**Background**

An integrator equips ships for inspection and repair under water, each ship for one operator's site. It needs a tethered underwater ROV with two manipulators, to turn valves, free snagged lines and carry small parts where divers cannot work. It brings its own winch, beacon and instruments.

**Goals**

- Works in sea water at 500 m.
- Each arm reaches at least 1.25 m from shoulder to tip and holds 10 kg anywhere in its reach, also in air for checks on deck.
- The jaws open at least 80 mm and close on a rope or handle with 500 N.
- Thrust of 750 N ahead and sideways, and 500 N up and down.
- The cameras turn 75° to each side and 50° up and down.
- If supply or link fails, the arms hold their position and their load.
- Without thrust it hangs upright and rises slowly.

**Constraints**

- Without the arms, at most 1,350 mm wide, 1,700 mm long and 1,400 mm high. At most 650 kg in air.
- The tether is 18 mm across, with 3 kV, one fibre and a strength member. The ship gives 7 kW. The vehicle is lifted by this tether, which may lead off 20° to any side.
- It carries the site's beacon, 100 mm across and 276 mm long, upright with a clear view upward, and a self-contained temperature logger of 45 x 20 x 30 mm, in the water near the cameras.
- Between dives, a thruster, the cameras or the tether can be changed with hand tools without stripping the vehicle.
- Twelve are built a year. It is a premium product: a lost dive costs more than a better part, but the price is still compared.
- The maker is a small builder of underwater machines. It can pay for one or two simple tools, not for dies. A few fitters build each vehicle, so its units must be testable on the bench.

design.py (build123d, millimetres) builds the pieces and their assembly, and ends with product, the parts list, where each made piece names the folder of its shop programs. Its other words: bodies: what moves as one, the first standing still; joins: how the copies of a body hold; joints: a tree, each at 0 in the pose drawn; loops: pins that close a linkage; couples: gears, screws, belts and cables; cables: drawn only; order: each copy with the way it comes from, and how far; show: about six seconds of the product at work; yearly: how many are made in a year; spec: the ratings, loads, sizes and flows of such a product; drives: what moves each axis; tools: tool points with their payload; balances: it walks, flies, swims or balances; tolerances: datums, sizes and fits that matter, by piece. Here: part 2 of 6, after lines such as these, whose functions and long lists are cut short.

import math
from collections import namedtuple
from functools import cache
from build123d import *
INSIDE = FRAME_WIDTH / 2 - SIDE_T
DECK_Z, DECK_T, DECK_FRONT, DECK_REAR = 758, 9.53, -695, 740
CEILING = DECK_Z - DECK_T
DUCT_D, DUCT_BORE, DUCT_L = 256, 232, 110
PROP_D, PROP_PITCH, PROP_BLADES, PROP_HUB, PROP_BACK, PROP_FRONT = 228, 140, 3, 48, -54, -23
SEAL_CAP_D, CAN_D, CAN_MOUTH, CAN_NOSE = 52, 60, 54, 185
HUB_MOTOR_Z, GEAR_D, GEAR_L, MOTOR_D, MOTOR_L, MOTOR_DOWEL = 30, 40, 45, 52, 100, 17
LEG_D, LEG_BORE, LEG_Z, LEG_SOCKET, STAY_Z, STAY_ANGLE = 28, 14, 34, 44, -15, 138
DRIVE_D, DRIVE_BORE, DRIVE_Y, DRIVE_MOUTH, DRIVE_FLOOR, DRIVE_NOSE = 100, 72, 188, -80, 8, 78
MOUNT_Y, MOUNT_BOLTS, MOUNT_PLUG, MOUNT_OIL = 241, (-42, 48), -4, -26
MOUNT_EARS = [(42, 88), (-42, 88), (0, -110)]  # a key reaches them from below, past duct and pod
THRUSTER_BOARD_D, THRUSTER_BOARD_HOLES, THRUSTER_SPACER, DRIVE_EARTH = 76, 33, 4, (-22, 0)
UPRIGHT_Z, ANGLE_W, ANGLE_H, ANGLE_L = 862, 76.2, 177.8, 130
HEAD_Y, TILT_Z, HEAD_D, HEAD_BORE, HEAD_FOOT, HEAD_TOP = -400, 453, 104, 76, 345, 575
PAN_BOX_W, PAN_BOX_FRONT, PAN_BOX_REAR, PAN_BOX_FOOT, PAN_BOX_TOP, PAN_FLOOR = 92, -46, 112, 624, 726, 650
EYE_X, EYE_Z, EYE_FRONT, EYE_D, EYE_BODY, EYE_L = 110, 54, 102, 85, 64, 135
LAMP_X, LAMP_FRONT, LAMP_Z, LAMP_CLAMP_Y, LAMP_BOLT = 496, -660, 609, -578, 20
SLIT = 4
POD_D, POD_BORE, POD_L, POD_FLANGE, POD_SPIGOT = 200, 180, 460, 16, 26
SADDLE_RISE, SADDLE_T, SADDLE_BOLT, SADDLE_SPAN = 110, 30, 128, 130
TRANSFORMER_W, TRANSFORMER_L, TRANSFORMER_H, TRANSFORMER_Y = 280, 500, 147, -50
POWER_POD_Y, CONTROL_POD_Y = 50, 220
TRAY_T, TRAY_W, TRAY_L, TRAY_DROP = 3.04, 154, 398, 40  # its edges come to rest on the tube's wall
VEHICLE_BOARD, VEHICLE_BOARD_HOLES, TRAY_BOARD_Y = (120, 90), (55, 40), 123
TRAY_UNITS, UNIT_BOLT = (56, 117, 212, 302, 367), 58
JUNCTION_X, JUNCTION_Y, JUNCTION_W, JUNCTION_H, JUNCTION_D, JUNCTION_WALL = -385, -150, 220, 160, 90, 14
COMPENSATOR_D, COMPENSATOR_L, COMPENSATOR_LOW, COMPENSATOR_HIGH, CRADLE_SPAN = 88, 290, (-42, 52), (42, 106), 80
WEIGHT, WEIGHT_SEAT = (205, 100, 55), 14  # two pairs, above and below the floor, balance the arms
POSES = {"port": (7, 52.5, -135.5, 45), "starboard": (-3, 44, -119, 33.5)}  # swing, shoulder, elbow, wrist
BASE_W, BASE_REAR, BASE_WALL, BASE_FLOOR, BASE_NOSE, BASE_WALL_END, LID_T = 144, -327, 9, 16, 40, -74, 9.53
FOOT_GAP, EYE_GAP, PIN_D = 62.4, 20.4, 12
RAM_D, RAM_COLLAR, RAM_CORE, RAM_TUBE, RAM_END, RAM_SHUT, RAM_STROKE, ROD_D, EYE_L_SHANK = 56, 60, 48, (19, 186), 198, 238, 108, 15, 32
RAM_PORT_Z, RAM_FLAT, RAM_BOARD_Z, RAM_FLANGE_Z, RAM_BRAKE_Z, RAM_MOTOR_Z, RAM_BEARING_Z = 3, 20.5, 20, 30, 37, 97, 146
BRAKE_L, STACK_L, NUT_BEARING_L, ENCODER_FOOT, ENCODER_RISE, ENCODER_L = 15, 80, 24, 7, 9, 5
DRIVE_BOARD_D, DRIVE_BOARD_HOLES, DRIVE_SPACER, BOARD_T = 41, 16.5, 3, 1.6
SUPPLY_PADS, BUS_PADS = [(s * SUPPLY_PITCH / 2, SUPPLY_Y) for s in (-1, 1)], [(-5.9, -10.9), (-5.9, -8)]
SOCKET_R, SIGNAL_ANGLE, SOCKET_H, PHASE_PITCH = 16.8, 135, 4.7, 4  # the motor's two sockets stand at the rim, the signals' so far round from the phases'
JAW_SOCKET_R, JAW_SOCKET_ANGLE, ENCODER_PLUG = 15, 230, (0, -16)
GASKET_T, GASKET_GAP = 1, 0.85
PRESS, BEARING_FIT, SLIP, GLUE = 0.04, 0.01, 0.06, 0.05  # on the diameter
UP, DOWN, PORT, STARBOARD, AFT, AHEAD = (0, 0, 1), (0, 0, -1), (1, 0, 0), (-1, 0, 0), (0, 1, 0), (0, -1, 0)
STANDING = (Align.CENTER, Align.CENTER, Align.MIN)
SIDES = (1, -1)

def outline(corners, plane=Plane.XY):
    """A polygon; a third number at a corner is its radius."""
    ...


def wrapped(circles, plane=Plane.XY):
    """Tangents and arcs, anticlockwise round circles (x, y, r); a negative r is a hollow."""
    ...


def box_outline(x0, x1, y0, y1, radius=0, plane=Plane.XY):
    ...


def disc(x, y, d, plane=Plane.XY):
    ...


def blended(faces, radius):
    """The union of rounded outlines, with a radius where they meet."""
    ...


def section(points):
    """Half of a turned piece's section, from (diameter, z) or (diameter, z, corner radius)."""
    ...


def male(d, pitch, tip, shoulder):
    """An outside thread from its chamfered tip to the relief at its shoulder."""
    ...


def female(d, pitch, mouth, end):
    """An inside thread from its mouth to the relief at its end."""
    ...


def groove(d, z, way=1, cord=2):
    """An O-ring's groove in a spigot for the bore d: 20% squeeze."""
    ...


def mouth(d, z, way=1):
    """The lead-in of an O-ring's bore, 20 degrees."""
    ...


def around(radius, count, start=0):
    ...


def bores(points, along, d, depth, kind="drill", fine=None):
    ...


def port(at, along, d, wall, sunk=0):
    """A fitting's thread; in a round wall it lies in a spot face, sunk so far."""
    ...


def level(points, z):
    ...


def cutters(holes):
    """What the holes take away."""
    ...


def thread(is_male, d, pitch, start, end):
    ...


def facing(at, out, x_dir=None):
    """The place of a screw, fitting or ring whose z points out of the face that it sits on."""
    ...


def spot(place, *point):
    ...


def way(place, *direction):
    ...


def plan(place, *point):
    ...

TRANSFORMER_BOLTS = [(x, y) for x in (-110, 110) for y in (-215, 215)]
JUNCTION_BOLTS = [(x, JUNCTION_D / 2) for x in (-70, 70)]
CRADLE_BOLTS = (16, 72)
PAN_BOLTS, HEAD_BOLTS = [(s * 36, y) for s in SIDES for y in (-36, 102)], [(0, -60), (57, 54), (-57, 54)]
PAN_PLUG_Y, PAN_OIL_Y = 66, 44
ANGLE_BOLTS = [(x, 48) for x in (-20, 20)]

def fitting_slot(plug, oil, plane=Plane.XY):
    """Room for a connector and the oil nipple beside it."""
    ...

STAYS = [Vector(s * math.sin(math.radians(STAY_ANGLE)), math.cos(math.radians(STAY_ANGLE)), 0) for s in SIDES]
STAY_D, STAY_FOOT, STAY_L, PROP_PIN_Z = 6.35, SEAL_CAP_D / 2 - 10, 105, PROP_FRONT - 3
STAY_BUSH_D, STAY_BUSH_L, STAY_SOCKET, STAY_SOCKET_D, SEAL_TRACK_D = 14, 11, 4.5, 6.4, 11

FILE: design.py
PROP_SHAFT_END, PROP_BEARING_Z, COUPLING, KEY_W, KEY_R, KEYWAY_Z = PROP_BACK + 4, -2, (9, 26), 3, 6.2, 13
PROP_SHAFT_HOLES = bores([(SEAL_TRACK_D / 2, 0, PROP_PIN_Z)], STARBOARD, 4, SEAL_TRACK_D, "ream") + bores([(10, 0, KEYWAY_Z)], STARBOARD, 4, 7)  # the second ends the keyway
PROP_SHAFT_TAP = bores([(0, 0, PROP_SHAFT_END)], UP, 5, 9, "tap")


SEAL_TRACK_END, PROP_SEAT_D = PROP_BEARING_Z - 3, 12 + BEARING_FIT


def make_propeller_shaft(stock=0):
    """The bearing passes clear over the seals' track. Track and seat are ground, and stock is what they have on the diameter before."""
    track, seat, ring, (floor, end) = SEAL_TRACK_D + stock, PROP_SEAT_D + stock, PROP_BEARING_Z, COUPLING
    with BuildPart() as shaft:
        tip = [(0, PROP_SHAFT_END), (track - 1, PROP_SHAFT_END), (track, PROP_SHAFT_END + 1), (track, SEAL_TRACK_END - 1)]
        clip = [(seat, SEAL_TRACK_END), (seat, ring - 1.1), (11.5, ring - 1.1), (11.5, ring), (seat, ring)]
        sleeve = [(17, ring + 8), (17, ring + 9), (20, ring + 10), (20, end), (11, end), (10, end - 0.5), (10, floor), (0, floor)]
        revolve(section([*tip, *clip, (seat, ring + 8), *sleeve]))
        extrude(box_outline(0, KEY_R + 0.2, -KEY_W / 2, KEY_W / 2, 0, Plane.XY.offset(KEYWAY_Z)), end, mode=Mode.SUBTRACT)  # keyway, DIN 6885
        add(cutters(PROP_SHAFT_HOLES + PROP_SHAFT_TAP), mode=Mode.SUBTRACT)
    return shaft.part


SEAL_CAP_END, GEAR_ROOM, CAN_BORE, CAN_RING_Z, LEG_FOOT = HUB_MOTOR_Z + GEAR_L - 2, GEAR_D + 8, 55, CAN_MOUTH + 4.5, CAN_D / 2 - 3.6
MOTOR_DOWELS = [(s * MOTOR_DOWEL, 0) for s in SIDES]
STAY_SEATS = [hole for out in STAYS for d, depth, kind in ((5, 10.8, "tap"), (7, 1, "sink")) for hole in bores([out * (SEAL_CAP_D / 2) + Vector(0, 0, STAY_Z)], -out, d, depth, kind)]
SEAL_CAP_HOLES = STAY_SEATS + bores(level(MOTOR_DOWELS, HUB_MOTOR_Z), DOWN, 2.98, 6, "dowel")
LEG_SEAT = bores([(0, CAN_D / 2, LEG_Z)], AHEAD, LEG_D + 0.2, CAN_D / 2 - LEG_FOOT, "seat") + bores([(0, LEG_FOOT, LEG_Z)], AHEAD, LEG_BORE, 4, "seat")
SEAL_CAP_THREAD, CAN_THREAD = thread(True, 54, 1, SEAL_CAP_END, CAN_MOUTH + 11), thread(False, 54, 1, CAN_MOUTH + 10, SEAL_CAP_END + 1)


PROP_BEARING_D, PROP_SEAL_D, PROP_SEALS_L, PILOT_L, SEAL_CAP_SEAT, SEAL_CAP_FACE = 28, 22, 14, 3, CAN_MOUTH - 0.4, PROP_FRONT + 2


def make_seal_cap(stock=0):
    """Carries seals, bearing, motor, stays and leg, so that no thread sets their angles. The motor's leads lie in the 4 mm round its gear, and go up the leg.
    Its fits and the O-ring's groove are cut after the leg is welded on, and stock is what the fits have on the diameter before."""
    face, ring, floor, seat = SEAL_CAP_FACE, PROP_BEARING_Z, HUB_MOTOR_Z + stock / 2, SEAL_CAP_SEAT + stock / 2
    fit, bore, seal = CAN_BORE - SLIP + stock, PROP_BEARING_D - stock, PROP_SEAL_D - stock
    with BuildPart() as cap:
        outside = [(SEAL_CAP_D - 2, face), (SEAL_CAP_D, face + 1), (SEAL_CAP_D, -6), (CAN_D, 8), (CAN_D, seat)]
        spigot = [(fit, seat), *([] if stock else groove(CAN_BORE, CAN_RING_Z)), (fit, CAN_MOUTH + 9), *male(54, 1, SEAL_CAP_END, CAN_MOUTH + 9)[::-1]]
        room = [(GEAR_ROOM + 1, SEAL_CAP_END), (GEAR_ROOM, SEAL_CAP_END - 0.5), (GEAR_ROOM, floor), (bore + 1.2, floor), (bore, floor - 1)]
        revolve(section([*outside, *spigot, *room, (bore, ring), (20, ring), (20, face + PROP_SEALS_L), (seal, face + PROP_SEALS_L), (seal, face + 1), (seal + 1.2, face)]))
        add(cutters(SEAL_CAP_HOLES + LEG_SEAT), mode=Mode.SUBTRACT)
    return cap.part


BEARING_SPACER_L, BEARING_SPACER_BORE = HUB_MOTOR_Z - PILOT_L - PROP_BEARING_Z - 8 - 0.1, 24


def make_bearing_spacer():
    """It hands the outer ring's thrust to the motor's pilot."""
    d, end = PROP_BEARING_D - 0.1, BEARING_SPACER_L
    with BuildPart() as spacer:
        revolve(section([(BEARING_SPACER_BORE, 0), (d - 1, 0), (d, 0.5), (d, end - 0.5), (d - 1, end), (BEARING_SPACER_BORE, end)]))
    return spacer.part


CAN_FLOOR = HUB_MOTOR_Z + GEAR_L + MOTOR_L


def make_motor_can():
    """Its floor clamps the motor on the seal cap's dowels."""
    with BuildPart() as can:
        inside = [(0, CAN_FLOOR), (MOTOR_D + 1, CAN_FLOOR), (MOTOR_D + 1, SEAL_CAP_END + 3), *female(54, 1, CAN_MOUTH + 10, SEAL_CAP_END + 3)[::-1], (CAN_BORE, CAN_MOUTH + 10)]
        revolve(section([(CAN_D, CAN_MOUTH), (CAN_D, CAN_NOSE, 14), (0, CAN_NOSE), *inside, *mouth(CAN_BORE, CAN_MOUTH)[::-1]]))
    return can.part


def make_thruster_motor():
    """The gear's face on z = 0, the motor behind it; the leads leave the motor's front shield."""
    end = GEAR_L + MOTOR_L
    with BuildPart() as case:
        revolve(section([(10.1, -PILOT_L), (PROP_BEARING_D - SLIP, -PILOT_L), (PROP_BEARING_D - SLIP, 0), (GEAR_D, 0), (GEAR_D, GEAR_L), (MOTOR_D, GEAR_L), (MOTOR_D, end, 1), (0, end), (0, 6), (10.1, 6)]))
        add(cutters(bores(level(MOTOR_DOWELS, 0), UP, 3.05, 5)), mode=Mode.SUBTRACT)
    return case.part


def make_thruster_motor_shaft():
    with BuildPart() as shaft:
        revolve(section([(0, -20), (9, -20), (9.98, -19.5), (9.98, 5.9), (0, 5.9)]))
        extrude(box_outline(0, KEY_R, -KEY_W / 2, KEY_W / 2, 0, Plane.XY.offset(-17)), 13)
    return shaft.part


POD_FOOT = DRIVE_Y - DRIVE_D / 2
LEG_TOP, LEG_RING, LEG_SCREW, LEAD_WAY = POD_FOOT + LEG_SOCKET, POD_FOOT + 22, POD_FOOT + 34, 6
LEG_HOLES = bores([(LEG_D / 2, 0, LEG_SCREW)], STARBOARD, 8.1, 3, "seat")  # the set screw stands in it, and clocks the leg


def make_thruster_leg():
    d = LEG_D - SLIP
    with BuildPart() as leg:
        revolve(section([(LEG_BORE, LEG_FOOT), (d, LEG_FOOT), *groove(LEG_D, LEG_RING), (d, LEG_TOP - 1), (d - 1.5, LEG_TOP), (LEG_BORE, LEG_TOP)]))
        add(cutters(LEG_HOLES), mode=Mode.SUBTRACT)
    return leg.part


def make_leg_fairing():
    with BuildPart() as fairing:
        extrude(wrapped([(0, LEG_Z - 43, 10), (0, LEG_Z, 20)], Plane.XZ.offset(-POD_FOOT - 8)), 22, dir=AHEAD)
        Cylinder(DUCT_D / 2, 300, mode=Mode.SUBTRACT)
        with Locations((0, DRIVE_Y)):
            Cylinder(DRIVE_D / 2, 300, mode=Mode.SUBTRACT)
        add(cutters(bores([(0, DRIVE_Y, LEG_Z)], AHEAD, LEG_D + 0.5, 100)), mode=Mode.SUBTRACT)
    return fairing.part


DRIVE_SPIGOT, DRIVE_SCREWS, DRIVE_CAP_END = 80, around(45, 4, 45), DRIVE_MOUTH + 14
THRUSTER_BOARD_Z = DRIVE_CAP_END + THRUSTER_SPACER
DRIVE_POD_PORTS = [port((0, DRIVE_D / 2, z), AHEAD, d, 15, 1.5) for d, z in ((12, MOUNT_PLUG), (8, MOUNT_OIL))]
DRIVE_POD_HOLES = bores([(0, DRIVE_D / 2, z) for z in MOUNT_BOLTS], AHEAD, 6, 9, "tap") + bores(level(DRIVE_SCREWS, DRIVE_MOUTH), UP, 4, 12, "tap")
LEG_SOCKET_HOLES = [hole for start, d, depth, kind in ((0, 34, 3.2, "seat"), (3.2, LEG_D, LEG_SOCKET - 3.2, "seat"), (3.2, LEG_D + 1.6, 2, "lead"), (LEG_SOCKET, 16, 20, "seat"))
                    for hole in bores([(0, start - DRIVE_D / 2, LEG_Z)], AFT, d, depth, kind)]
DRIVE_FLOOR_HOLES = bores([(0, LEG_SCREW - DRIVE_Y, DRIVE_FLOOR)], UP, 8, LEG_Z - DRIVE_FLOOR - 12, "tap through") + bores([(0, LEAD_WAY, DRIVE_FLOOR)], UP, 15, LEG_Z - DRIVE_FLOOR - 2)
DRIVE_FLOOR_HOLES += bores([(*DRIVE_EARTH, DRIVE_FLOOR)], UP, 5, 9, "tap")


def make_drive_pod():
    """The leg stands in a socket in its solid nose, and its set screw is driven from inside."""
    with BuildPart() as pod:
        inside = [(0, DRIVE_FLOOR), (DRIVE_BORE, DRIVE_FLOOR), (DRIVE_BORE, DRIVE_MOUTH + 28), (DRIVE_SPIGOT, DRIVE_MOUTH + 28), *mouth(DRIVE_SPIGOT, DRIVE_MOUTH)[::-1]]
        revolve(section([(DRIVE_D, DRIVE_MOUTH), (DRIVE_D, DRIVE_NOSE, 22), (0, DRIVE_NOSE), *inside]))
        add(cutters(DRIVE_POD_HOLES + LEG_SOCKET_HOLES + DRIVE_FLOOR_HOLES + sum(DRIVE_POD_PORTS, [])), mode=Mode.SUBTRACT)
    return pod.part


DRIVE_CAP_TAPS = bores([(s * THRUSTER_BOARD_HOLES, 0, DRIVE_CAP_END) for s in SIDES], DOWN, 3, 6, "tap")
DRIVE_CAP_HOLES = bores(level(DRIVE_SCREWS, DRIVE_MOUTH - 18), UP, 7.5, 8, "seat") + bores(level(DRIVE_SCREWS, DRIVE_MOUTH - 10), UP, 4.5, 10)


def make_drive_cap():
    """It goes in straight, with the board's leads plugged. The board stands clear of it on two insulating spacers."""
    d, seat, end = DRIVE_SPIGOT - SLIP, DRIVE_MOUTH, DRIVE_CAP_END
    with BuildPart() as cap:
        spigot = [(d, seat), *groove(DRIVE_SPIGOT, seat + 5), (d, end - 1), (d - 1.5, end)]
        revolve(section([(0, seat - 18), (DRIVE_D, seat - 18, 14), (DRIVE_D, seat), *spigot, (60, end), (60, end - 4), (0, end - 4)]))
        add(cutters(DRIVE_CAP_TAPS + DRIVE_CAP_HOLES), mode=Mode.SUBTRACT)
    return cap.part


def make_pod_seat():
    top = Plane.XZ.offset(DRIVE_Y - MOUNT_Y)
    with BuildPart() as seat:
        extrude(box_outline(-26, 26, MOUNT_BOLTS[0] - 12, MOUNT_BOLTS[1] + 12, 8, top), 18, dir=AHEAD)
        Cylinder(DRIVE_D / 2, 300, mode=Mode.SUBTRACT)
        extrude(fitting_slot((0, MOUNT_PLUG), (0, MOUNT_OIL), top), 20, dir=AHEAD, mode=Mode.SUBTRACT)
        add(cutters(bores([(0, MOUNT_Y - DRIVE_Y, z) for z in MOUNT_BOLTS], AHEAD, 6.6, 20)), mode=Mode.SUBTRACT)
    return seat.part


THRUSTER_PLATE_HOLES = bores([(0, z, DECK_T) for z in MOUNT_BOLTS], DOWN, 6.6, DECK_T) + bores(level(MOUNT_EARS, DECK_T), DOWN, 9, DECK_T)


def make_thruster_plate():
    """A level thruster is screwed to it on the bench, and with it to the deck from below."""
    first, second, tail = MOUNT_EARS
    with BuildPart() as plate:
        extrude(wrapped([(*first, 11), (*second, 11), (-18, MOUNT_BOLTS[0] - 6, 12), (*tail, 11), (18, MOUNT_BOLTS[0] - 6, 12)]), DECK_T)
        extrude(fitting_slot((0, MOUNT_PLUG), (0, MOUNT_OIL)), DECK_T, mode=Mode.SUBTRACT)
        add(cutters(THRUSTER_PLATE_HOLES), mode=Mode.SUBTRACT)
    return plate.part


ANGLE_HOLES = [hole for z, d in (*[(z, 6.6) for z in MOUNT_BOLTS], (MOUNT_PLUG, 24), (MOUNT_OIL, 15)) for hole in bores([(0, 0, UPRIGHT_Z - DECK_Z + z)], AFT, d, DECK_T)]
ANGLE_HOLES += bores(level(ANGLE_BOLTS, DECK_T), DOWN, 9, DECK_T)


def make_thruster_angle():
    with BuildPart() as angle:
        extrude(outline([(0, 0), (ANGLE_W, 0), (ANGLE_W, DECK_T), (DECK_T, DECK_T), (DECK_T, ANGLE_H), (0, ANGLE_H)], Plane.YZ), ANGLE_L / 2, both=True)
        add(cutters(ANGLE_HOLES), mode=Mode.SUBTRACT)
    return angle.part


def make_round_board(d, pitch, hole):
    with BuildPart() as board:
        Cylinder(d / 2, BOARD_T, align=STANDING)
        with Locations([(s * pitch, 0) for s in SIDES]):
            Hole(hole / 2)
    return board.part


def make_thruster_board():
    return make_round_board(THRUSTER_BOARD_D, THRUSTER_BOARD_HOLES, 3.2)


def make_drive_board():
    with BuildPart() as board:
        add(make_round_board(DRIVE_BOARD_D, DRIVE_BOARD_HOLES, 2.7))
        with Locations(SUPPLY_PADS):
            Hole(0.8)
    return board.part


# ================================================================ camera head: x, y from the pan axis
WORM_W, WORM_T, WORM_BACK, WORM_FRONT, WORM_BOLTS = 40, 35, -20, 38, [(s * 15, 28) for s in SIDES]
HUB_D, HUB_L, HUB_PIN, WORM_MOTOR_D, WORM_MOTOR_L = 12, 44, 38, 31.8, 52
PAN_BOX_HOLES = (bores([(0, 0, PAN_BOX_FOOT)], UP, 35, 7, "seat") + bores([(0, 0, PAN_BOX_FOOT)], UP, 23, PAN_FLOOR - PAN_BOX_FOOT, "seat")
                 + bores(level(PAN_BOLTS, PAN_BOX_TOP), DOWN, 6, 16, "tap") + bores(level(WORM_BOLTS, PAN_FLOOR), DOWN, 4, 12, "tap"))
PAN_COVER, PAN_COVER_Y, PAN_COVER_Z, PAN_COVER_BOLT, PAN_COVER_SEAT = (60, 64, 42), 10, 678, 20, 6
PAN_COVER_TAPS = bores([(PAN_BOX_W / 2, PAN_COVER_Y, PAN_COVER_Z + s * PAN_COVER_BOLT) for s in SIDES], STARBOARD, 5, 10, "tap")


def make_pan_box():
    half = PAN_BOX_W / 2
    with BuildPart() as box:
        extrude(box_outline(-half, half, PAN_BOX_FRONT, PAN_BOX_REAR, 6, Plane.XY.offset(PAN_BOX_FOOT)), PAN_BOX_TOP - PAN_BOX_FOOT)
        extrude(box_outline(-28, 28, -30, 98, 10, Plane.XY.offset(PAN_FLOOR)), 100, mode=Mode.SUBTRACT)
        extrude(box_outline(-33, 33, PAN_BOX_TOP - 44, PAN_BOX_TOP - 10, 4, Plane.XZ.offset(-PAN_BOX_FRONT)), 4, both=True, mode=Mode.SUBTRACT)
        add(cutters(PAN_BOX_HOLES + PAN_COVER_TAPS), mode=Mode.SUBTRACT)
    return box.part


def make_pan_cover():
    """The dark hood on the box's port side; it floods."""
    length, height, depth = PAN_COVER
    bolts = [(0, s * PAN_COVER_BOLT) for s in SIDES]
    with BuildPart() as cover:
        extrude(box_outline(-length / 2, length / 2, -height / 2, height / 2, 4), depth)
        fillet(cover.edges().group_by(Axis.Z)[-1], 3)
        extrude(box_outline(3 - length / 2, length / 2 - 3, 3 - height / 2, height / 2 - 3, 2), depth - 3, mode=Mode.SUBTRACT)
        with Locations(bolts):
            Cylinder(8, depth - 1, align=STANDING)
        add(cutters(bores(level(bolts, depth), DOWN, 11, depth - PAN_COVER_SEAT) + bores(level(bolts, depth), DOWN, 5.5, depth)
                    + bores([(length / 2, s * (height / 2 - 8), depth / 2) for s in SIDES], STARBOARD, 6, 4)), mode=Mode.SUBTRACT)
    return cover.part


PAN_LID_H = CEILING - PAN_BOX_TOP - GASKET_GAP
PAN_EAR_T = 8
PAN_LID_HOLES = bores(level(PAN_BOLTS, PAN_LID_H), DOWN, 6.6, PAN_LID_H) + bores(level(HEAD_BOLTS, PAN_LID_H), DOWN, 9, PAN_EAR_T)
PAN_LID_PORTS = [port((0, y, PAN_LID_H), DOWN, d, PAN_LID_H) for d, y in ((12, PAN_PLUG_Y), (8, PAN_OIL_Y))]


def make_pan_lid():
    """Its flange is screwed to the deck from below."""
    nose, left, right = [(*at, 11) for at in HEAD_BOLTS]
    corners = [(*at, 10) for at in PAN_BOLTS]
    with BuildPart() as lid:
        extrude(box_outline(-43, 43, PAN_BOX_FRONT + 3, PAN_BOX_REAR - 3, 7), PAN_LID_H)
        extrude(wrapped([nose, corners[0], left, corners[1], corners[3], right, corners[2]], Plane.XY.offset(PAN_LID_H)), -PAN_EAR_T)
        add(cutters(PAN_LID_HOLES + sum(PAN_LID_PORTS, [])), mode=Mode.SUBTRACT)
    return lid.part


def make_pan_gasket():
    with BuildPart() as gasket:
        extrude(box_outline(-43, 43, PAN_BOX_FRONT + 3, PAN_BOX_REAR - 3, 7), GASKET_T)
        extrude(box_outline(-28, 28, -30, 98, 10), GASKET_T, mode=Mode.SUBTRACT)
        with Locations(PAN_BOLTS):
            Hole(3.3)
    return gasket.part


NECK_SEAT, NECK_TOP = HEAD_TOP - 12, PAN_FLOOR + 2 + HUB_L
NECK_THREAD = thread(True, 80, 1.5, NECK_SEAT - 20, NECK_SEAT - 11.5)
NECK_HOLES = bores([(0, HUB_D / 2, PAN_FLOOR + 2 + HUB_PIN)], AHEAD, 3.98, HUB_D, "ream")  # the cross pin turns and carries the head


def make_pan_neck():
    seat, journal = NECK_SEAT, PAN_BOX_FOOT - 2
    with BuildPart() as neck:
        spigot = [*male(80, 1.5, seat - 20, seat - 9), (82 - SLIP, seat - 9), *groove(82, seat - 5), (82 - SLIP, seat)]
        stem = [(54, HEAD_TOP, 1), (54, journal), (20 - SLIP, journal), (20 - SLIP, PAN_FLOOR + 1), (19, PAN_FLOOR + 2), (HUB_D - SLIP, PAN_FLOOR + 2), (HUB_D - SLIP, NECK_TOP - 0.5), (HUB_D - 1, NECK_TOP)]
        revolve(section([(0, seat - 20), *spigot, (HEAD_D, seat), (HEAD_D, HEAD_TOP, 3), *stem, (0, NECK_TOP)]))
        add(cutters(NECK_HOLES), mode=Mode.SUBTRACT)
    return neck.part


TILT_HOUSING_THREAD = thread(False, 80, 1.5, NECK_SEAT - 10, NECK_SEAT - 21.5)
TILT_SEAL_X, TILT_BUSH_L, TILT_MOTOR_X = 44, 6, -WORM_T / 2
TILT_HOUSING_HOLES = [hole for s in SIDES for hole in bores([(s * HEAD_D / 2, 0, TILT_Z)], (-s, 0, 0), 22, HEAD_D / 2 - TILT_SEAL_X, "seat") + bores([(s * TILT_SEAL_X, 0, TILT_Z)], (-s, 0, 0), 14, 9, "ream")]
TILT_PLUG_Z, TILT_OIL_Z, TILT_FLOOR = HEAD_TOP - 55, HEAD_TOP - 80, TILT_Z - 42
TILT_PORTS = [port((0, HEAD_D / 2, z), AHEAD, d, 15, 1.5) for d, z in ((12, TILT_PLUG_Z), (8, TILT_OIL_Z))]
TILT_FILL_PORTS = [port((0, -HEAD_D / 2, z), AFT, 8, 15, 1) for z in (TILT_Z, TILT_Z + 31)]  # to fill and to bleed


def make_tilt_housing():
    """The motor stands in the small bore, which takes its torque."""
    top = NECK_SEAT
    with BuildPart() as housing:
        well = [(HEAD_BORE, TILT_FLOOR), (32, TILT_FLOOR), (32, HEAD_FOOT + 10), (0, HEAD_FOOT + 10)]
        revolve(section([(0, HEAD_FOOT), (HEAD_D, HEAD_FOOT, 12), (HEAD_D, top), *mouth(82, top, -1), (82, top - 10), *female(80, 1.5, top - 10, top - 24), (HEAD_BORE, top - 24), *well]))
        add(cutters(TILT_HOUSING_HOLES + sum(TILT_PORTS + TILT_FILL_PORTS, [])), mode=Mode.SUBTRACT)
    return housing.part


TILT_SHAFT_HALF, CARRIER_ROOT = EYE_X - 12, HEAD_D / 2 + 0.5
TILT_SHAFT_TAPS = [hole for s in SIDES for hole in bores([(0, 0, s * TILT_SHAFT_HALF)], (0, 0, -s), 6, 17, "tap")]
TILT_SHAFT_HOLES = bores([(-HUB_D / 2, 0, TILT_MOTOR_X + 2 + HUB_PIN)], PORT, 3.98, HUB_D, "ream")
TILT_FLATS = [(-TILT_SHAFT_HALF, -CARRIER_ROOT - 4), (CARRIER_ROOT + 4, TILT_SHAFT_HALF)]


def make_tilt_shaft():
    d, half = HUB_D - SLIP, TILT_SHAFT_HALF
    with BuildPart() as shaft:
        revolve(section([(0, -half), (d - 1, -half), (d, 0.5 - half), (d, half - 0.5), (d - 1, half), (0, half)]))
        for start, end in TILT_FLATS:
            with Locations((0, HUB_D / 2 + 4, start)):
                Box(20, 10, end - start, align=STANDING, mode=Mode.SUBTRACT)
        add(cutters(TILT_SHAFT_TAPS + TILT_SHAFT_HOLES), mode=Mode.SUBTRACT)
    return shaft.part


def make_carrier():
    """Holds a camera above and a lamp below; one screw draws its slit shut and holds it on the shaft."""
    with BuildPart() as carrier:
        extrude(wrapped([(EYE_X, -EYE_Z, 40), (EYE_X + 44, 0, -20), (EYE_X, EYE_Z, 40), (EYE_X - 44, 0, -20)], Plane.XZ), 15, both=True)
        add(Solid.make_cylinder(15, EYE_X - CARRIER_ROOT + 28, Plane.YZ.offset(CARRIER_ROOT)))
        extrude([disc(EYE_X, s * EYE_Z, EYE_BODY, Plane.XZ) for s in SIDES], 20, both=True, mode=Mode.SUBTRACT)
        with Locations((EYE_X, 0, 0)):
            Box(SLIT, 40, 2 * EYE_Z, mode=Mode.SUBTRACT)
        add(cutters(bores([(CARRIER_ROOT, 0, 0)], PORT, HUB_D + 0.2, TILT_SHAFT_HALF - CARRIER_ROOT, "seat") + bores([(0, 0, 0)], PORT, 6.6, 200)), mode=Mode.SUBTRACT)
        with Locations((TILT_SHAFT_HALF, HUB_D / 2 + 0.1, 0)):  # the flat in its bore
            Box(TILT_SHAFT_HALF - CARRIER_ROOT - 6, 2, 10, align=(Align.MAX, Align.CENTER, Align.CENTER))
    return carrier.part


def make_worm_gear_motor():
    """The hollow output shaft along z, the motor toward +y."""
    with BuildPart() as case:
        extrude(box_outline(-WORM_W / 2, WORM_W / 2, WORM_BACK, WORM_FRONT, 5), WORM_T)
        add(Solid.make_cylinder(WORM_MOTOR_D / 2, WORM_MOTOR_L, Plane((0, WORM_FRONT, WORM_T / 2), z_dir=AFT)))
        chamfer(case.edges().sort_by(Axis.Y)[-1], 1.5)
        Hole(10.6)
        with Locations(WORM_BOLTS):
            Hole(2.25)
    return case.part


HUB_HOLES = bores([(0, 10.5, HUB_PIN)], AHEAD, 4, 21)


def make_worm_gear_hub():
    with BuildPart() as hub:
        Cylinder(10.5, HUB_L, align=STANDING)
        Hole(HUB_D / 2)
        add(cutters(HUB_HOLES), mode=Mode.SUBTRACT)
    return hub.part


def make_eye_body(hood):
    """Camera or lamp: the face on z = 0, the body behind it; hood: how deep its glass lies."""
    with BuildPart() as body:
        front = [(0, -hood - 6), (EYE_D - 16, -hood - 6), (EYE_D - 16, -hood), (EYE_D - 13, -hood / 2), (EYE_D - 10, -hood / 2), (EYE_D - 8, 0), (EYE_D, 0, 2)]
        ribs = [(EYE_BODY + d, z + dz) for z in (-46, -56) for d, dz in ((8, 0), (2, 0), (2, -5), (8, -5))]
        revolve(section([*front, (EYE_D, -38, 3), (EYE_BODY + 8, -42), *ribs, (EYE_BODY + 8, -66), (EYE_BODY, -70), (EYE_BODY, -EYE_L, 6), (16, -EYE_L), (16, -EYE_L - 12), (0, -EYE_L - 12)]))
    return body.part


def make_eye_glass(hood, crown):
    with BuildPart() as glass:
        revolve(section([(0, -hood - 6), (EYE_D - 16, -hood - 6), (EYE_D - 16, -hood), (38, -hood), (30, crown - hood, crown), (0, crown - hood)]))
    return glass.part


LAMP_BRACKET_HOLES = (bores([(INSIDE - LAMP_X, s * LAMP_BOLT, 0) for s in SIDES], STARBOARD, 6, 19, "tap")
                      + bores([(-48, -14, 0)], AFT, 6.6, 12) + bores([(-48, SLIT / 2, 0)], AFT, 6, 12, "tap through"))


def make_lamp_bracket():
    wall = INSIDE - LAMP_X
    with BuildPart() as bracket:
        extrude(blended([wrapped([(wall - 3, 29, 3), (0, 0, 40), (wall - 3, -29, 3)]), box_outline(-57, 0, -14, 14, 3)], 4), 11, both=True)
        Hole(EYE_BODY / 2)
        extrude(box_outline(-60, 0, -SLIT / 2, SLIT / 2), 15, both=True, mode=Mode.SUBTRACT)
        add(cutters(LAMP_BRACKET_HOLES), mode=Mode.SUBTRACT)
    return bracket.part


# ================================================================ pods, junction box, compensators
POD_TUBE_BORE = 177.8
POD_SCREWS = around((POD_D + POD_BORE) / 4, 4, 45)
POD_TUBE_HOLES = [hole for s in SIDES for hole in bores(level(POD_SCREWS, s * POD_L / 2), (0, 0, -s), 5, 11, "tap")]


def make_pod_tube():
    half = POD_L / 2
    with BuildPart() as tube:
        seat = [(POD_BORE + 1.5, half), (POD_BORE, half - 2), (POD_BORE, half - POD_SPIGOT - 2), (POD_TUBE_BORE, half - POD_SPIGOT - 4)]
        revolve(section([(POD_D, -half), (POD_D, half), *seat, *[(d, -z) for d, z in seat[::-1]]]))
        add(cutters(POD_TUBE_HOLES), mode=Mode.SUBTRACT)
    return tube.part


POD_CAP_HOLES = bores(level(POD_SCREWS, POD_FLANGE), DOWN, 5.5, POD_FLANGE)
TRAY_SCREWS = [(x, -TRAY_DROP - 22) for x in (-30, 30)]
POD_EARTH = (0, 76)
POD_CAP_TAPS = bores(level(TRAY_SCREWS + [POD_EARTH], -POD_SPIGOT), UP, 5, 9, "tap")
# Every lead enters a pod by the cap that carries its tray, so that both come out wired as one
LOW_ROW, MIDDLE_ROW, TOP_ROW, POWER_ROW = -10, 22, 54, 45
POD_SOCKETS = {f"{side} {name}": (-s * x, y) for name, x, y in (("front", 64, LOW_ROW), ("rear", 32, LOW_ROW), ("upright", 32, MIDDLE_ROW), ("lamp", 64, MIDDLE_ROW)) for side, s in zip(POSES, SIDES)}
POD_SOCKETS |= {"head": (-48, TOP_ROW), "video": (-16, TOP_ROW)}
FIBRE_SOCKET, DEPTH_PORT, VALVE_PORT = (48, TOP_ROW), (16, TOP_ROW), (0, 70)
SUPPLY_SOCKETS = {"300 V": (0, LOW_ROW), "24 V": (0, MIDDLE_ROW)}
POWER_SOCKETS = {name: (x, POWER_ROW) for name, x in (("300 V", -54), ("24 V", -18), ("inlet", 18), ("48 V", 54))}


def cap_ports(points, d):
    return [hole for at in points for hole in port((*at, POD_FLANGE), DOWN, d, POD_FLANGE + POD_SPIGOT)]


BLANK_CAP_PORTS, POWER_CAP_PORTS = cap_ports([VALVE_PORT], 12), cap_ports(POWER_SOCKETS.values(), 16)
GLAND_CAP_PORTS = cap_ports([*POD_SOCKETS.values(), FIBRE_SOCKET, DEPTH_PORT], 12) + cap_ports(SUPPLY_SOCKETS.values(), 16)


def make_pod_cap(holes):
    with BuildPart() as cap:
        spigot = [(POD_BORE - 2, -POD_SPIGOT), (POD_BORE - SLIP, 2 - POD_SPIGOT), *groove(POD_BORE, -18, cord=3), *groove(POD_BORE, -8, cord=3), (POD_BORE - SLIP, 0)]
        revolve(section([(0, -POD_SPIGOT), *spigot, (POD_D + 2, 0), (POD_D + 2, POD_FLANGE, 1), (0, POD_FLANGE)]))
        add(cutters(POD_CAP_HOLES + holes), mode=Mode.SUBTRACT)
    return cap.part


def make_blank_cap():
    return make_pod_cap(BLANK_CAP_PORTS)


def make_gland_cap():
    return make_pod_cap(POD_CAP_TAPS + GLAND_CAP_PORTS)


def make_power_cap():
    return make_pod_cap(POD_CAP_TAPS + POWER_CAP_PORTS)


TRAY_FLANGE, TRAY_FLANGE_W, TRAY_NOTCH, TRAY_BEND = 32, 80, 20, 4

BOARD_POSTS = [(s * VEHICLE_BOARD_HOLES[0], t * VEHICLE_BOARD_HOLES[1]) for s in SIDES for t in SIDES]
TRAY_TAPS = [(x, TRAY_BOARD_Y + y) for x, y in BOARD_POSTS] + [(s * UNIT_BOLT, y) for y in TRAY_UNITS for s in SIDES]
TRAY_HOLES = bores(level(TRAY_TAPS, 0), DOWN, 3, TRAY_T, "tap through")
TRAY_FLANGE_HOLES = bores([(x, 0, y + TRAY_DROP) for x, y in TRAY_SCREWS], AFT, 5.5, TRAY_T)


def make_tray():
    t = TRAY_T
    with BuildPart() as tray:
        extrude(outline([(0, -TRAY_FLANGE), (t, -TRAY_FLANGE), (t, -t, TRAY_BEND), (TRAY_L, -t), (TRAY_L, 0), (0, 0, TRAY_BEND + t)], Plane.YZ), TRAY_W / 2, both=True)
        with Locations([(s * (TRAY_FLANGE_W + TRAY_W) / 2, 0, 0) for s in SIDES]):  # the flange is narrower, to clear the tube
            Box(TRAY_W, 2 * TRAY_NOTCH, 100, mode=Mode.SUBTRACT)
        add(cutters(TRAY_HOLES + TRAY_FLANGE_HOLES), mode=Mode.SUBTRACT)
    return tray.part


def make_vehicle_board():
    with BuildPart() as board:
        Box(*VEHICLE_BOARD, BOARD_T, align=STANDING)
        with Locations(BOARD_POSTS):
            Hole(1.6)
    return board.part


def make_flanged_unit(length, height):
    """A converter, contactor or multiplexer on its base plate."""
    with BuildPart() as unit:
        extrude(box_outline(-UNIT_BOLT - 5, UNIT_BOLT + 5, -length / 2, length / 2, 3), 3)
        extrude(box_outline(6 - UNIT_BOLT, UNIT_BOLT - 6, -length / 2, length / 2, 3), height)
        with Locations([(s * UNIT_BOLT, 0) for s in SIDES]):
            Hole(1.7)
    return unit.part


SADDLE_EAR = Rot(0, 0, 45) * Pos(POD_D / 2 + 26, 0)
SADDLE_HOLES = (bores([(s * SADDLE_BOLT, 24 - SADDLE_RISE, 0) for s in SIDES], AHEAD, 9, 24)
                + bores([spot(SADDLE_EAR, 0, 20, 0)], way(SADDLE_EAR, *AHEAD), 9, 18) + bores([spot(SADDLE_EAR, 0, -SLIT / 2, 0)], way(SADDLE_EAR, *AHEAD), 8, 18, "tap through"))


def make_pod_saddle():
    ring, base, end = POD_D / 2 + 14, -SADDLE_RISE, SADDLE_BOLT + 12
    with BuildPart() as saddle:
        foot = outline([(-end, base, 4), (end, base, 4), (end, base + 24, 4), (100, base + 24, 12), (100, 0, 2), (-100, 0, 2), (-100, base + 24, 12), (-end, base + 24, 4)])
        hoop = disc(0, 0, 2 * ring) & box_outline(-end, end, base + 10, end)
        extrude(blended([hoop, foot, SADDLE_EAR * box_outline(-30, 12, -20, 20, 4)], 6), SADDLE_T / 2, both=True)
        Hole(POD_D / 2)
        with Locations(SADDLE_EAR):
            Box(70, SLIT, 2 * SADDLE_T, mode=Mode.SUBTRACT)
        add(cutters(SADDLE_HOLES), mode=Mode.SUBTRACT)
    return saddle.part


TRANSFORMER_HOLES = (bores(level(TRANSFORMER_BOLTS, 0), UP, 10, 20, "seat")
                     + bores([(s * SADDLE_BOLT, POWER_POD_Y - TRANSFORMER_Y + t * SADDLE_SPAN, TRANSFORMER_H) for s in SIDES for t in SIDES], DOWN, 8, 18, "seat"))


def make_transformer():
    w, l, h = TRANSFORMER_W / 2, TRANSFORMER_L / 2, TRANSFORMER_H
    with BuildPart() as box:
        extrude(box_outline(10 - w, w - 10, 6 - l, l - 6, 10), h - 20)
        extrude(box_outline(-w, w, -l, l, 12, Plane.XY.offset(h - 20)), 20)
        add([Solid.make_cylinder(14, 30, Plane((x, l - 6, 70), z_dir=AFT)) for x in (-80, 0, 80)])
        add(cutters(TRANSFORMER_HOLES), mode=Mode.SUBTRACT)
    return box.part


JUNCTION_SCREWS = [(x * (JUNCTION_W - JUNCTION_WALL) / 2, y * (JUNCTION_H - JUNCTION_WALL) / 2) for x in (-1, 0, 1) for y in SIDES]
JUNCTION_WAYS, JUNCTION_WAY_Y = (-60, -20, 20, 60), 25  # port arm, supply, oil, starboard arm
TERMINAL_SCREWS = [(x, 0) for x in (-UNIT_BOLT, UNIT_BOLT)]
JUNCTION_HOLES = (bores(level(JUNCTION_SCREWS, JUNCTION_D), DOWN, 5, 12, "tap") + bores(level(TERMINAL_SCREWS, JUNCTION_WALL), DOWN, 3, 6, "tap")
                  + bores([(x, -JUNCTION_H / 2, z) for x, z in JUNCTION_BOLTS], AFT, 6, 9, "tap"))
JUNCTION_PORTS = [port((x, JUNCTION_WAY_Y, LID_T), DOWN, 16, LID_T) for x in JUNCTION_WAYS]


def junction_outline(inset=0):
    return box_outline(inset - JUNCTION_W / 2, JUNCTION_W / 2 - inset, inset - JUNCTION_H / 2, JUNCTION_H / 2 - inset, 12 if inset else 6)


def make_junction_box():
    with BuildPart() as box:
        extrude(junction_outline(), JUNCTION_D)
        extrude(Pos(0, 0, JUNCTION_WALL) * junction_outline(JUNCTION_WALL), JUNCTION_D, mode=Mode.SUBTRACT)
        add(cutters(JUNCTION_HOLES), mode=Mode.SUBTRACT)
    return box.part


def make_junction_gasket():
    with BuildPart() as gasket:
        extrude(junction_outline(), GASKET_T)
        extrude(junction_outline(JUNCTION_WALL), GASKET_T, mode=Mode.SUBTRACT)
        with Locations(JUNCTION_SCREWS):
            Hole(2.75)
    return gasket.part


def make_junction_lid():
    with BuildPart() as lid:
        extrude(junction_outline(), LID_T)
        with Locations(JUNCTION_SCREWS):
            Hole(2.75)
        add(cutters(sum(JUNCTION_PORTS, [])), mode=Mode.SUBTRACT)
    return lid.part


CRADLE_SLIT = Pos((Vector(COMPENSATOR_LOW) + Vector(COMPENSATOR_HIGH)) / 2) * Rot(0, 0, math.degrees(math.atan2(COMPENSATOR_HIGH[1] - COMPENSATOR_LOW[1], COMPENSATOR_HIGH[0] - COMPENSATOR_LOW[0])))
CRADLE_HOLES = (bores([(x, 0, 0) for x in CRADLE_BOLTS], AFT, 6, 16, "tap")
                + bores([spot(CRADLE_SLIT, 0, 52, 0)], way(CRADLE_SLIT, *AHEAD), 6.6, 50) + bores([spot(CRADLE_SLIT, 0, -SLIT / 2, 0)], way(CRADLE_SLIT, *AHEAD), 6, 20, "tap"))


def make_cradle():
    """Clamps two compensators; one screw draws the slit between them shut."""
    with BuildPart() as cradle:
        extrude(wrapped([(*COMPENSATOR_LOW, 52), (88, 4, 4), (*COMPENSATOR_HIGH, 52)]), 10, both=True)
        with Locations(COMPENSATOR_LOW, COMPENSATOR_HIGH):
            Hole(COMPENSATOR_D / 2)
        with Locations(CRADLE_SLIT):
            Box(60, SLIT, 30, mode=Mode.SUBTRACT)
        add(cutters(CRADLE_HOLES), mode=Mode.SUBTRACT)
    return cradle.part


def make_compensator():
    half = COMPENSATOR_L / 2
    with BuildPart() as can:
        revolve(section([(0, -half), (COMPENSATOR_D, -half, 12), (COMPENSATOR_D, half, 12), (14, half), (14, half + 12), (0, half + 12)]))
    return can.part


def make_bolted_block(length, width, height, holes):
    """A trim weight or anode; it hangs under z = 0."""
    with BuildPart() as block:
        extrude(box_outline(-length / 2, length / 2, -width / 2, width / 2, 8), -height)
        add(cutters(bores([(x, 0, 0) for x in holes], DOWN, 9, height) + bores([(x, 0, -WEIGHT_SEAT) for x in holes], DOWN, 20, height)), mode=Mode.SUBTRACT)
    return block.part


# ================================================================ actuator
PENETRATOR_W, PENETRATOR_L, PENETRATOR_H, PENETRATOR_FOOT, PENETRATOR_GROOVE, HOSE_RISE, HOSE_D, HOSE_BORE = 24, 22, 24, 19, 1.15, 17, 13, 10
PENETRATOR_SCREWS = [(s * 9, s * 7.5) for s in SIDES]
DRIVE_SOCKET_D, DRIVE_SOCKET_SEAT, DRIVE_SOCKET_L = 12, 3, 11


def penetrator_holes(place, wall):
    """The seat of a drive's socket, the way for its leads and oil, and two threads."""
    inward = way(place, *DOWN)
    return (bores([place.position], inward, DRIVE_SOCKET_D, DRIVE_SOCKET_SEAT, "seat") + bores([place.position], inward, 9, wall, "seat")
            + bores([spot(place, *p, 0) for p in PENETRATOR_SCREWS], inward, 3, 7, "tap"))


RAM_PORT, RAM_RING_Z, RAM_SEAL_D, RAM_RISER_Y = facing((0, RAM_FLAT, RAM_PORT_Z), AFT, PORT), RAM_FLANGE_Z + 3.7, 54, 14
RAM_PORT_HOLES = penetrator_holes(RAM_PORT, RAM_FLAT - RAM_RISER_Y + 3)
RAM_WELL, RAM_WELL_Z, CAP_DOWEL_D, CAP_DOWEL_R, CAP_DOWEL_SEAT = DRIVE_BOARD_D + 1, RAM_BOARD_Z - DRIVE_SPACER, 2.5, 23.2, 4
RAM_CAP_HOLES = bores([(RAM_CORE / 2, 0, 0)], STARBOARD, 16, RAM_CORE, "ream") + bores([(s * DRIVE_BOARD_HOLES, 0, RAM_WELL_Z) for s in SIDES], DOWN, 2.5, 5.5, "tap")
RAM_CAP_DOWEL = bores([(CAP_DOWEL_R, 0, RAM_BRAKE_Z)], DOWN, CAP_DOWEL_D - 0.02, CAP_DOWEL_SEAT, "dowel")
RAM_RISER = bores([(0, RAM_RISER_Y, RAM_WELL_Z)], DOWN, 8, RAM_WELL_Z - RAM_PORT_Z, "seat")
RING_NUT_Z, RING_NUT_SLOT, RAM_FLAT_END = RAM_TUBE[0] - 2.5, 2.5, RAM_PORT_Z + PENETRATOR_L / 2 + 0.3
RING_NUT_THREAD = thread(True, 56, 1, RAM_FLANGE_Z, RING_NUT_Z)
GLAND_Z, GLAND_SEAT = RAM_BEARING_Z + NUT_BEARING_L, RAM_TUBE[1] + 0.2
GLAND_RING_Z, GLAND_THREAD_Z = GLAND_Z + 3.2, GLAND_Z + 8.8
RAM_TUBE_THREADS = [thread(False, 56, 1, RAM_TUBE[0], RAM_FLANGE_Z - 1.8), thread(False, 50, 1, RAM_TUBE[1], GLAND_THREAD_Z)]
RAM_GLAND_THREAD = thread(True, 50, 1, GLAND_THREAD_Z - 1.5, GLAND_SEAT - 2)
RAM_GLAND_HOLES = bores([(s * 22, 0, RAM_TUBE[1] + 4) for s in SIDES], DOWN, 4, 2.5)  # for a pin spanner
STACK_END, BRAKE_END, BRAKE_D, MOTOR_LEAD_R = RAM_MOTOR_Z + STACK_L / 2, RAM_BRAKE_Z + BRAKE_L, 51, 18.5
PHASE_PLUG, SIGNAL_PLUG = Pos(0, SOCKET_R), Rot(0, 0, SIGNAL_ANGLE) * Pos(0, SOCKET_R)  # on the drive board
JAW_PLUG = Rot(0, 0, JAW_SOCKET_ANGLE) * Pos(0, JAW_SOCKET_R)
PHASE_LEADS = [plan(PHASE_PLUG, k * PHASE_PITCH, MOTOR_LEAD_R - SOCKET_R, 0) for k in (-1, 0, 1)]
HALL_LEAD, BRAKE_LEAD = [plan(SIGNAL_PLUG, x, MOTOR_LEAD_R - SOCKET_R, 0) for x in (-2, 3)]
PLUG_WAYS, PLUG_H = (6, 5), 5  # two rows of so many pins


def make_actuator_cap():
    """It is pushed in without turning, its dowel first, and its board's sockets meet the motor's plugs; the ring nut clamps its flange."""
    d, seat = RAM_SEAL_D - SLIP, RAM_BRAKE_Z
    with BuildPart() as cap:
        flange = [(RAM_CORE, RAM_FLANGE_Z), (d, RAM_FLANGE_Z), *groove(RAM_SEAL_D, RAM_RING_Z), (d, seat - 0.4), (d - 0.8, seat)]
        inside = [(RAM_WELL + 1, seat), (RAM_WELL, seat - 0.5), (RAM_WELL, RAM_WELL_Z), (26, RAM_WELL_Z), (26, 10.5), (0, 10.5)]
        revolve(section([(0, -15), (RAM_CORE, -15, 8), *flange, *inside]))
        extrude(box_outline(-RAM_CORE, RAM_CORE, -20, RAM_FLAT_END, 0, Plane.XZ.offset(-RAM_FLAT)), 10, dir=AFT, mode=Mode.SUBTRACT)  # for the penetrator
        add(cutters(RAM_CAP_HOLES + RAM_CAP_DOWEL + RAM_PORT_HOLES + RAM_RISER), mode=Mode.SUBTRACT)
    return cap.part


def make_board_plug(ways):
    """A plug of 2 mm pitch; its pins, which stand in the board's socket, are not drawn"""
    with BuildPart() as plug:
        Box(2 * ways + 0.4, 4.4, PLUG_H, align=STANDING)
    return plug.part


def make_plug_carrier():
    """It lies on the brake's face, holds the motor's two plugs, and keeps their leads from brake disc and encoder. z from the board's underside."""
    top, foot, plugs = RAM_BRAKE_Z - RAM_BOARD_Z, BOARD_T + SOCKET_H + 1.2, list(zip((PHASE_PLUG, SIGNAL_PLUG), PLUG_WAYS))
    with BuildPart() as carrier:
        add(Pos(0, 0, foot) * make_ring(26.4, RAM_WELL - 0.4, top - foot))
        with Locations((0, 0, top - 1)):
            Cylinder(16.6, 1, align=STANDING, mode=Mode.SUBTRACT)
        extrude(box_outline(-RAM_WELL, RAM_WELL, -3.5, 3.5), foot + 4.5, mode=Mode.SUBTRACT)  # over the encoder's feet
        extrude([place * box_outline(-ways - 0.25, ways + 0.25, -2.25, 2.25) for place, ways in plugs], top, mode=Mode.SUBTRACT)
        extrude([Pos(0, 0, foot + PLUG_H - 1.2) * place * box_outline(-ways - 0.25, ways + 0.25, 0, 6) for place, ways in plugs], top, mode=Mode.SUBTRACT)  # for the leads
    return carrier.part


def make_ring_nut():
    start, end = RING_NUT_Z, RAM_FLANGE_Z
    with BuildPart() as nut:
        revolve(section([(RAM_CORE + 0.2, start), (54.5, start), (56, start + 0.75), (56, end - 0.75), (54.5, end), (RAM_CORE + 0.2, end)]))
        extrude(box_outline(-30, 30, -SLIT / 2, SLIT / 2, 0, Plane.XY.offset(start)), RING_NUT_SLOT, mode=Mode.SUBTRACT)  # for a slotted socket
    return nut.part


def make_actuator_tube():
    """Cap, brake, stator and bearings each have a lead-in and a shoulder."""
    start, end = RAM_TUBE
    with BuildPart() as tube:
        rear = [*female(56, 1, start, RAM_FLANGE_Z + 0.2), *mouth(RAM_SEAL_D, RAM_FLANGE_Z + 0.2), (RAM_SEAL_D, RAM_BRAKE_Z)]
        brake = [(BRAKE_D + 0.7, RAM_BRAKE_Z), (BRAKE_D + GLUE, RAM_BRAKE_Z + 0.6), (BRAKE_D + GLUE, BRAKE_END - 0.5)]
        stator = [(50 + GLUE, BRAKE_END), (50 + GLUE, STACK_END), (47, STACK_END), (47, STACK_END + 5), (41, STACK_END + 5)]
        front = [(41, RAM_BEARING_Z), (47, RAM_BEARING_Z), *mouth(47, GLAND_THREAD_Z - 2, -1)[::-1], *female(50, 1, end, GLAND_THREAD_Z - 2)[::-1]]
        revolve(section([(RAM_D, end, 1), (RAM_D, RAM_BRAKE_Z + 7), (RAM_COLLAR, RAM_BRAKE_Z + 2), (RAM_COLLAR, start), *rear, *brake, *stator, *front]))
    return tube.part


def make_actuator_gland():
    """It clamps the bearings' outer rings."""
    start, seat, top = GLAND_Z, GLAND_SEAT, RAM_TUBE[1] + 4
    with BuildPart() as gland:
        spigot = [(46, start), (47 - SLIP, start + 0.5), *groove(47, GLAND_RING_Z), (47 - SLIP, GLAND_THREAD_Z - 1.5), *male(50, 1, GLAND_THREAD_Z - 1.5, seat)]
        seal = [(ROD_D + 9, RAM_END), (ROD_D + 8, RAM_END - 0.5), (ROD_D + 8, RAM_END - 6), (ROD_D + 1, RAM_END - 6)]
        guide = [(ROD_D + 1, start + 20), (ROD_D + 2, start + 20), (ROD_D + 2, start + 5.5), (ROD_D + 3, start + 5), (38, start + 5), (38, start)]
        revolve(section([*spigot, (52, seat), (52, top, 1), (36, top), (36, RAM_END, 2), *seal, *guide]))
        add(cutters(RAM_GLAND_HOLES), mode=Mode.SUBTRACT)
    return gland.part


ROLLERS_Z, ROD_SHOULDER, ROD_END_D, ROD_END_L, RUN_OUT = (RAM_BRAKE_Z + 4, RAM_BRAKE_Z + 26), RAM_SHUT - EYE_L_SHANK, 12, 14, 2.5
ROD_THREADS = [thread(True, ROD_END_D, 1, shoulder + s * ROD_END_L, shoulder + s * RUN_OUT) for s, shoulder in ((-1, ROLLERS_Z[1]), (1, ROD_SHOULDER))]


def make_actuator_rod():
    """Its fine threads run out and have no neck: 104 MPa at 10 kN."""
    def stud(shoulder, s):
        tip = shoulder + s * ROD_END_L
        return [(0, tip), (ROD_END_D - 1.5, tip), (ROD_END_D, tip - s * 0.75), (ROD_END_D, shoulder), (ROD_D - 0.8, shoulder), (ROD_D - SLIP, shoulder - s)]

    with BuildPart() as rod:
        revolve(section(stud(ROLLERS_Z[1], -1) + stud(ROD_SHOULDER, 1)[::-1]))
    return rod.part


def rod_socket(at, along):
    return bores([at], along, ROD_END_D + 0.1, RUN_OUT + 0.5) + bores([at], along, ROD_END_D, ROD_END_L + 2, "tap", 1)


ROD_EYE_HOLES, ROLLERS_HOLES = bores([(0, 0, 9)], DOWN, 16, 18, "ream") + rod_socket((0, -EYE_L_SHANK, 0), AFT), rod_socket((0, 0, ROLLERS_Z[1]), DOWN)


def make_rod_eye():
    with BuildPart() as eye:
        extrude(wrapped([(0, 0, 13), (-7, 2 - EYE_L_SHANK, 2), (7, 2 - EYE_L_SHANK, 2)]), 9, both=True)
        add(cutters(ROD_EYE_HOLES), mode=Mode.SUBTRACT)
    return eye.part


def make_pin_bush(length, press):
    with BuildPart() as bush:
        d, half = 16 + press, length / 2
        revolve(section([(PIN_D + 0.1, -half), (d - 1, -half), (d, 1 - half), (d, half - 1), (d - 1, half), (PIN_D + 0.1, half)]))
    return bush.part


def make_foot_bush():
    return make_pin_bush(FOOT_GAP - 0.4, 1.5 * PRESS)


def make_eye_bush():
    return make_pin_bush(EYE_GAP - 0.4, PRESS)


LOCK_NUT_L, ENCODER_BORE, ENCODER_Z = 6, 10, BOARD_T + ENCODER_RISE  # above the board's underside
ROLLER_NUT_THREAD = thread(True, 25, 0.75, STACK_END, RAM_BEARING_Z)


def encoder_stub(board_z, face):
    """The seat of the encoder's ring, and its shoulder on a shaft's end face."""
    start = board_z + ENCODER_Z
    return [(ENCODER_BORE - 0.8, start), (ENCODER_BORE - GLUE, start + 0.4), (ENCODER_BORE - GLUE, start + ENCODER_L), (13, start + ENCODER_L), (13, face)]


def make_roller_nut():
    """Brake hub and rotor each stop on a step. The oil that the rod draws comes through its end."""
    start, end = RAM_BRAKE_Z, GLAND_Z + 3
    with BuildPart() as nut:
        steps = [(22, start), (23, start + 0.5), (23, BRAKE_END), (24, BRAKE_END), (24, STACK_END), (25, STACK_END), (25, GLAND_Z), (30, GLAND_Z), (30, end)]
        revolve(section([(6, RAM_BOARD_Z + ENCODER_Z), *encoder_stub(RAM_BOARD_Z, start), *steps, (18, end), (18, start + 3), (6, start + 3)]))
    return nut.part


def make_rollers():
    with BuildPart() as rollers:
        revolve(section([(0, ROLLERS_Z[0]), (17.9, ROLLERS_Z[0]), (17.9, ROLLERS_Z[1]), (0, ROLLERS_Z[1])]))
        add(cutters(ROLLERS_HOLES), mode=Mode.SUBTRACT)
    return rollers.part


def make_bearing_nut():
    with BuildPart() as nut:
        add(make_ring(25, 32, LOCK_NUT_L))
        with PolarLocations(16, 4):
            Box(3, 4, 2 * LOCK_NUT_L, mode=Mode.SUBTRACT)
    return nut.part


def make_brake_coil():
    """Its collar stands on the stator's stack, so that the two are wired on the bench and go in as one."""
    stack = RAM_MOTOR_Z - STACK_L / 2 - RAM_BRAKE_Z
    with BuildPart() as coil:
        revolve(section([(32.4, 0), (BRAKE_D, 0), (BRAKE_D, BRAKE_L - 0.6), (BRAKE_D - 1.2, BRAKE_L), (BRAKE_D - 1.2, stack), (47, stack), (47, BRAKE_L), (32.4, BRAKE_L)]))
        with Locations([(-x, -y) for x, y in PHASE_LEADS + [HALL_LEAD]]):  # for the motor's leads
            Hole(1.5)
        add(cutters(bores([(CAP_DOWEL_R, 0, 0)], UP, CAP_DOWEL_D + 0.05, 7)), mode=Mode.SUBTRACT)
    return coil.part


def make_encoder_head():
    """Its two feet stand on the drive board, under the board's screws."""
    feet = [(s * DRIVE_BOARD_HOLES, 0) for s in SIDES]
    with BuildPart() as head:
        with Locations(feet):
            Cylinder(2.75, ENCODER_FOOT, align=STANDING)
        for s in SIDES:
            extrude(box_outline(*sorted((s * 9, s * DRIVE_BOARD_HOLES)), -2.5, 2.5, 0, Plane.XY.offset(ENCODER_FOOT - 2.5)), 2.5)
            extrude(box_outline(*sorted((s * 9, s * 12.5)), -2.5, 2.5, 0, Plane.XY.offset(ENCODER_FOOT)), ENCODER_RISE - ENCODER_FOOT)
        add(Pos(0, 0, ENCODER_RISE) * make_ring(17, 25.6, ENCODER_L))
        with Locations(feet):
            Hole(1.35)
    return head.part


def make_stator(stack):
    """Frameless motor Ø50, its middle on z = 0: lamination stack and end windings."""
    half = stack / 2
    with BuildPart() as stator:
        revolve(section([(35, -half), (37, -half), (37, -half - 4, 1), (46, -half - 4, 1), (46, -half), (50, -half), (50, half), (46, half), (46, half + 4, 1), (37, half + 4, 1), (37, half), (35, half)]))
    return stator.part
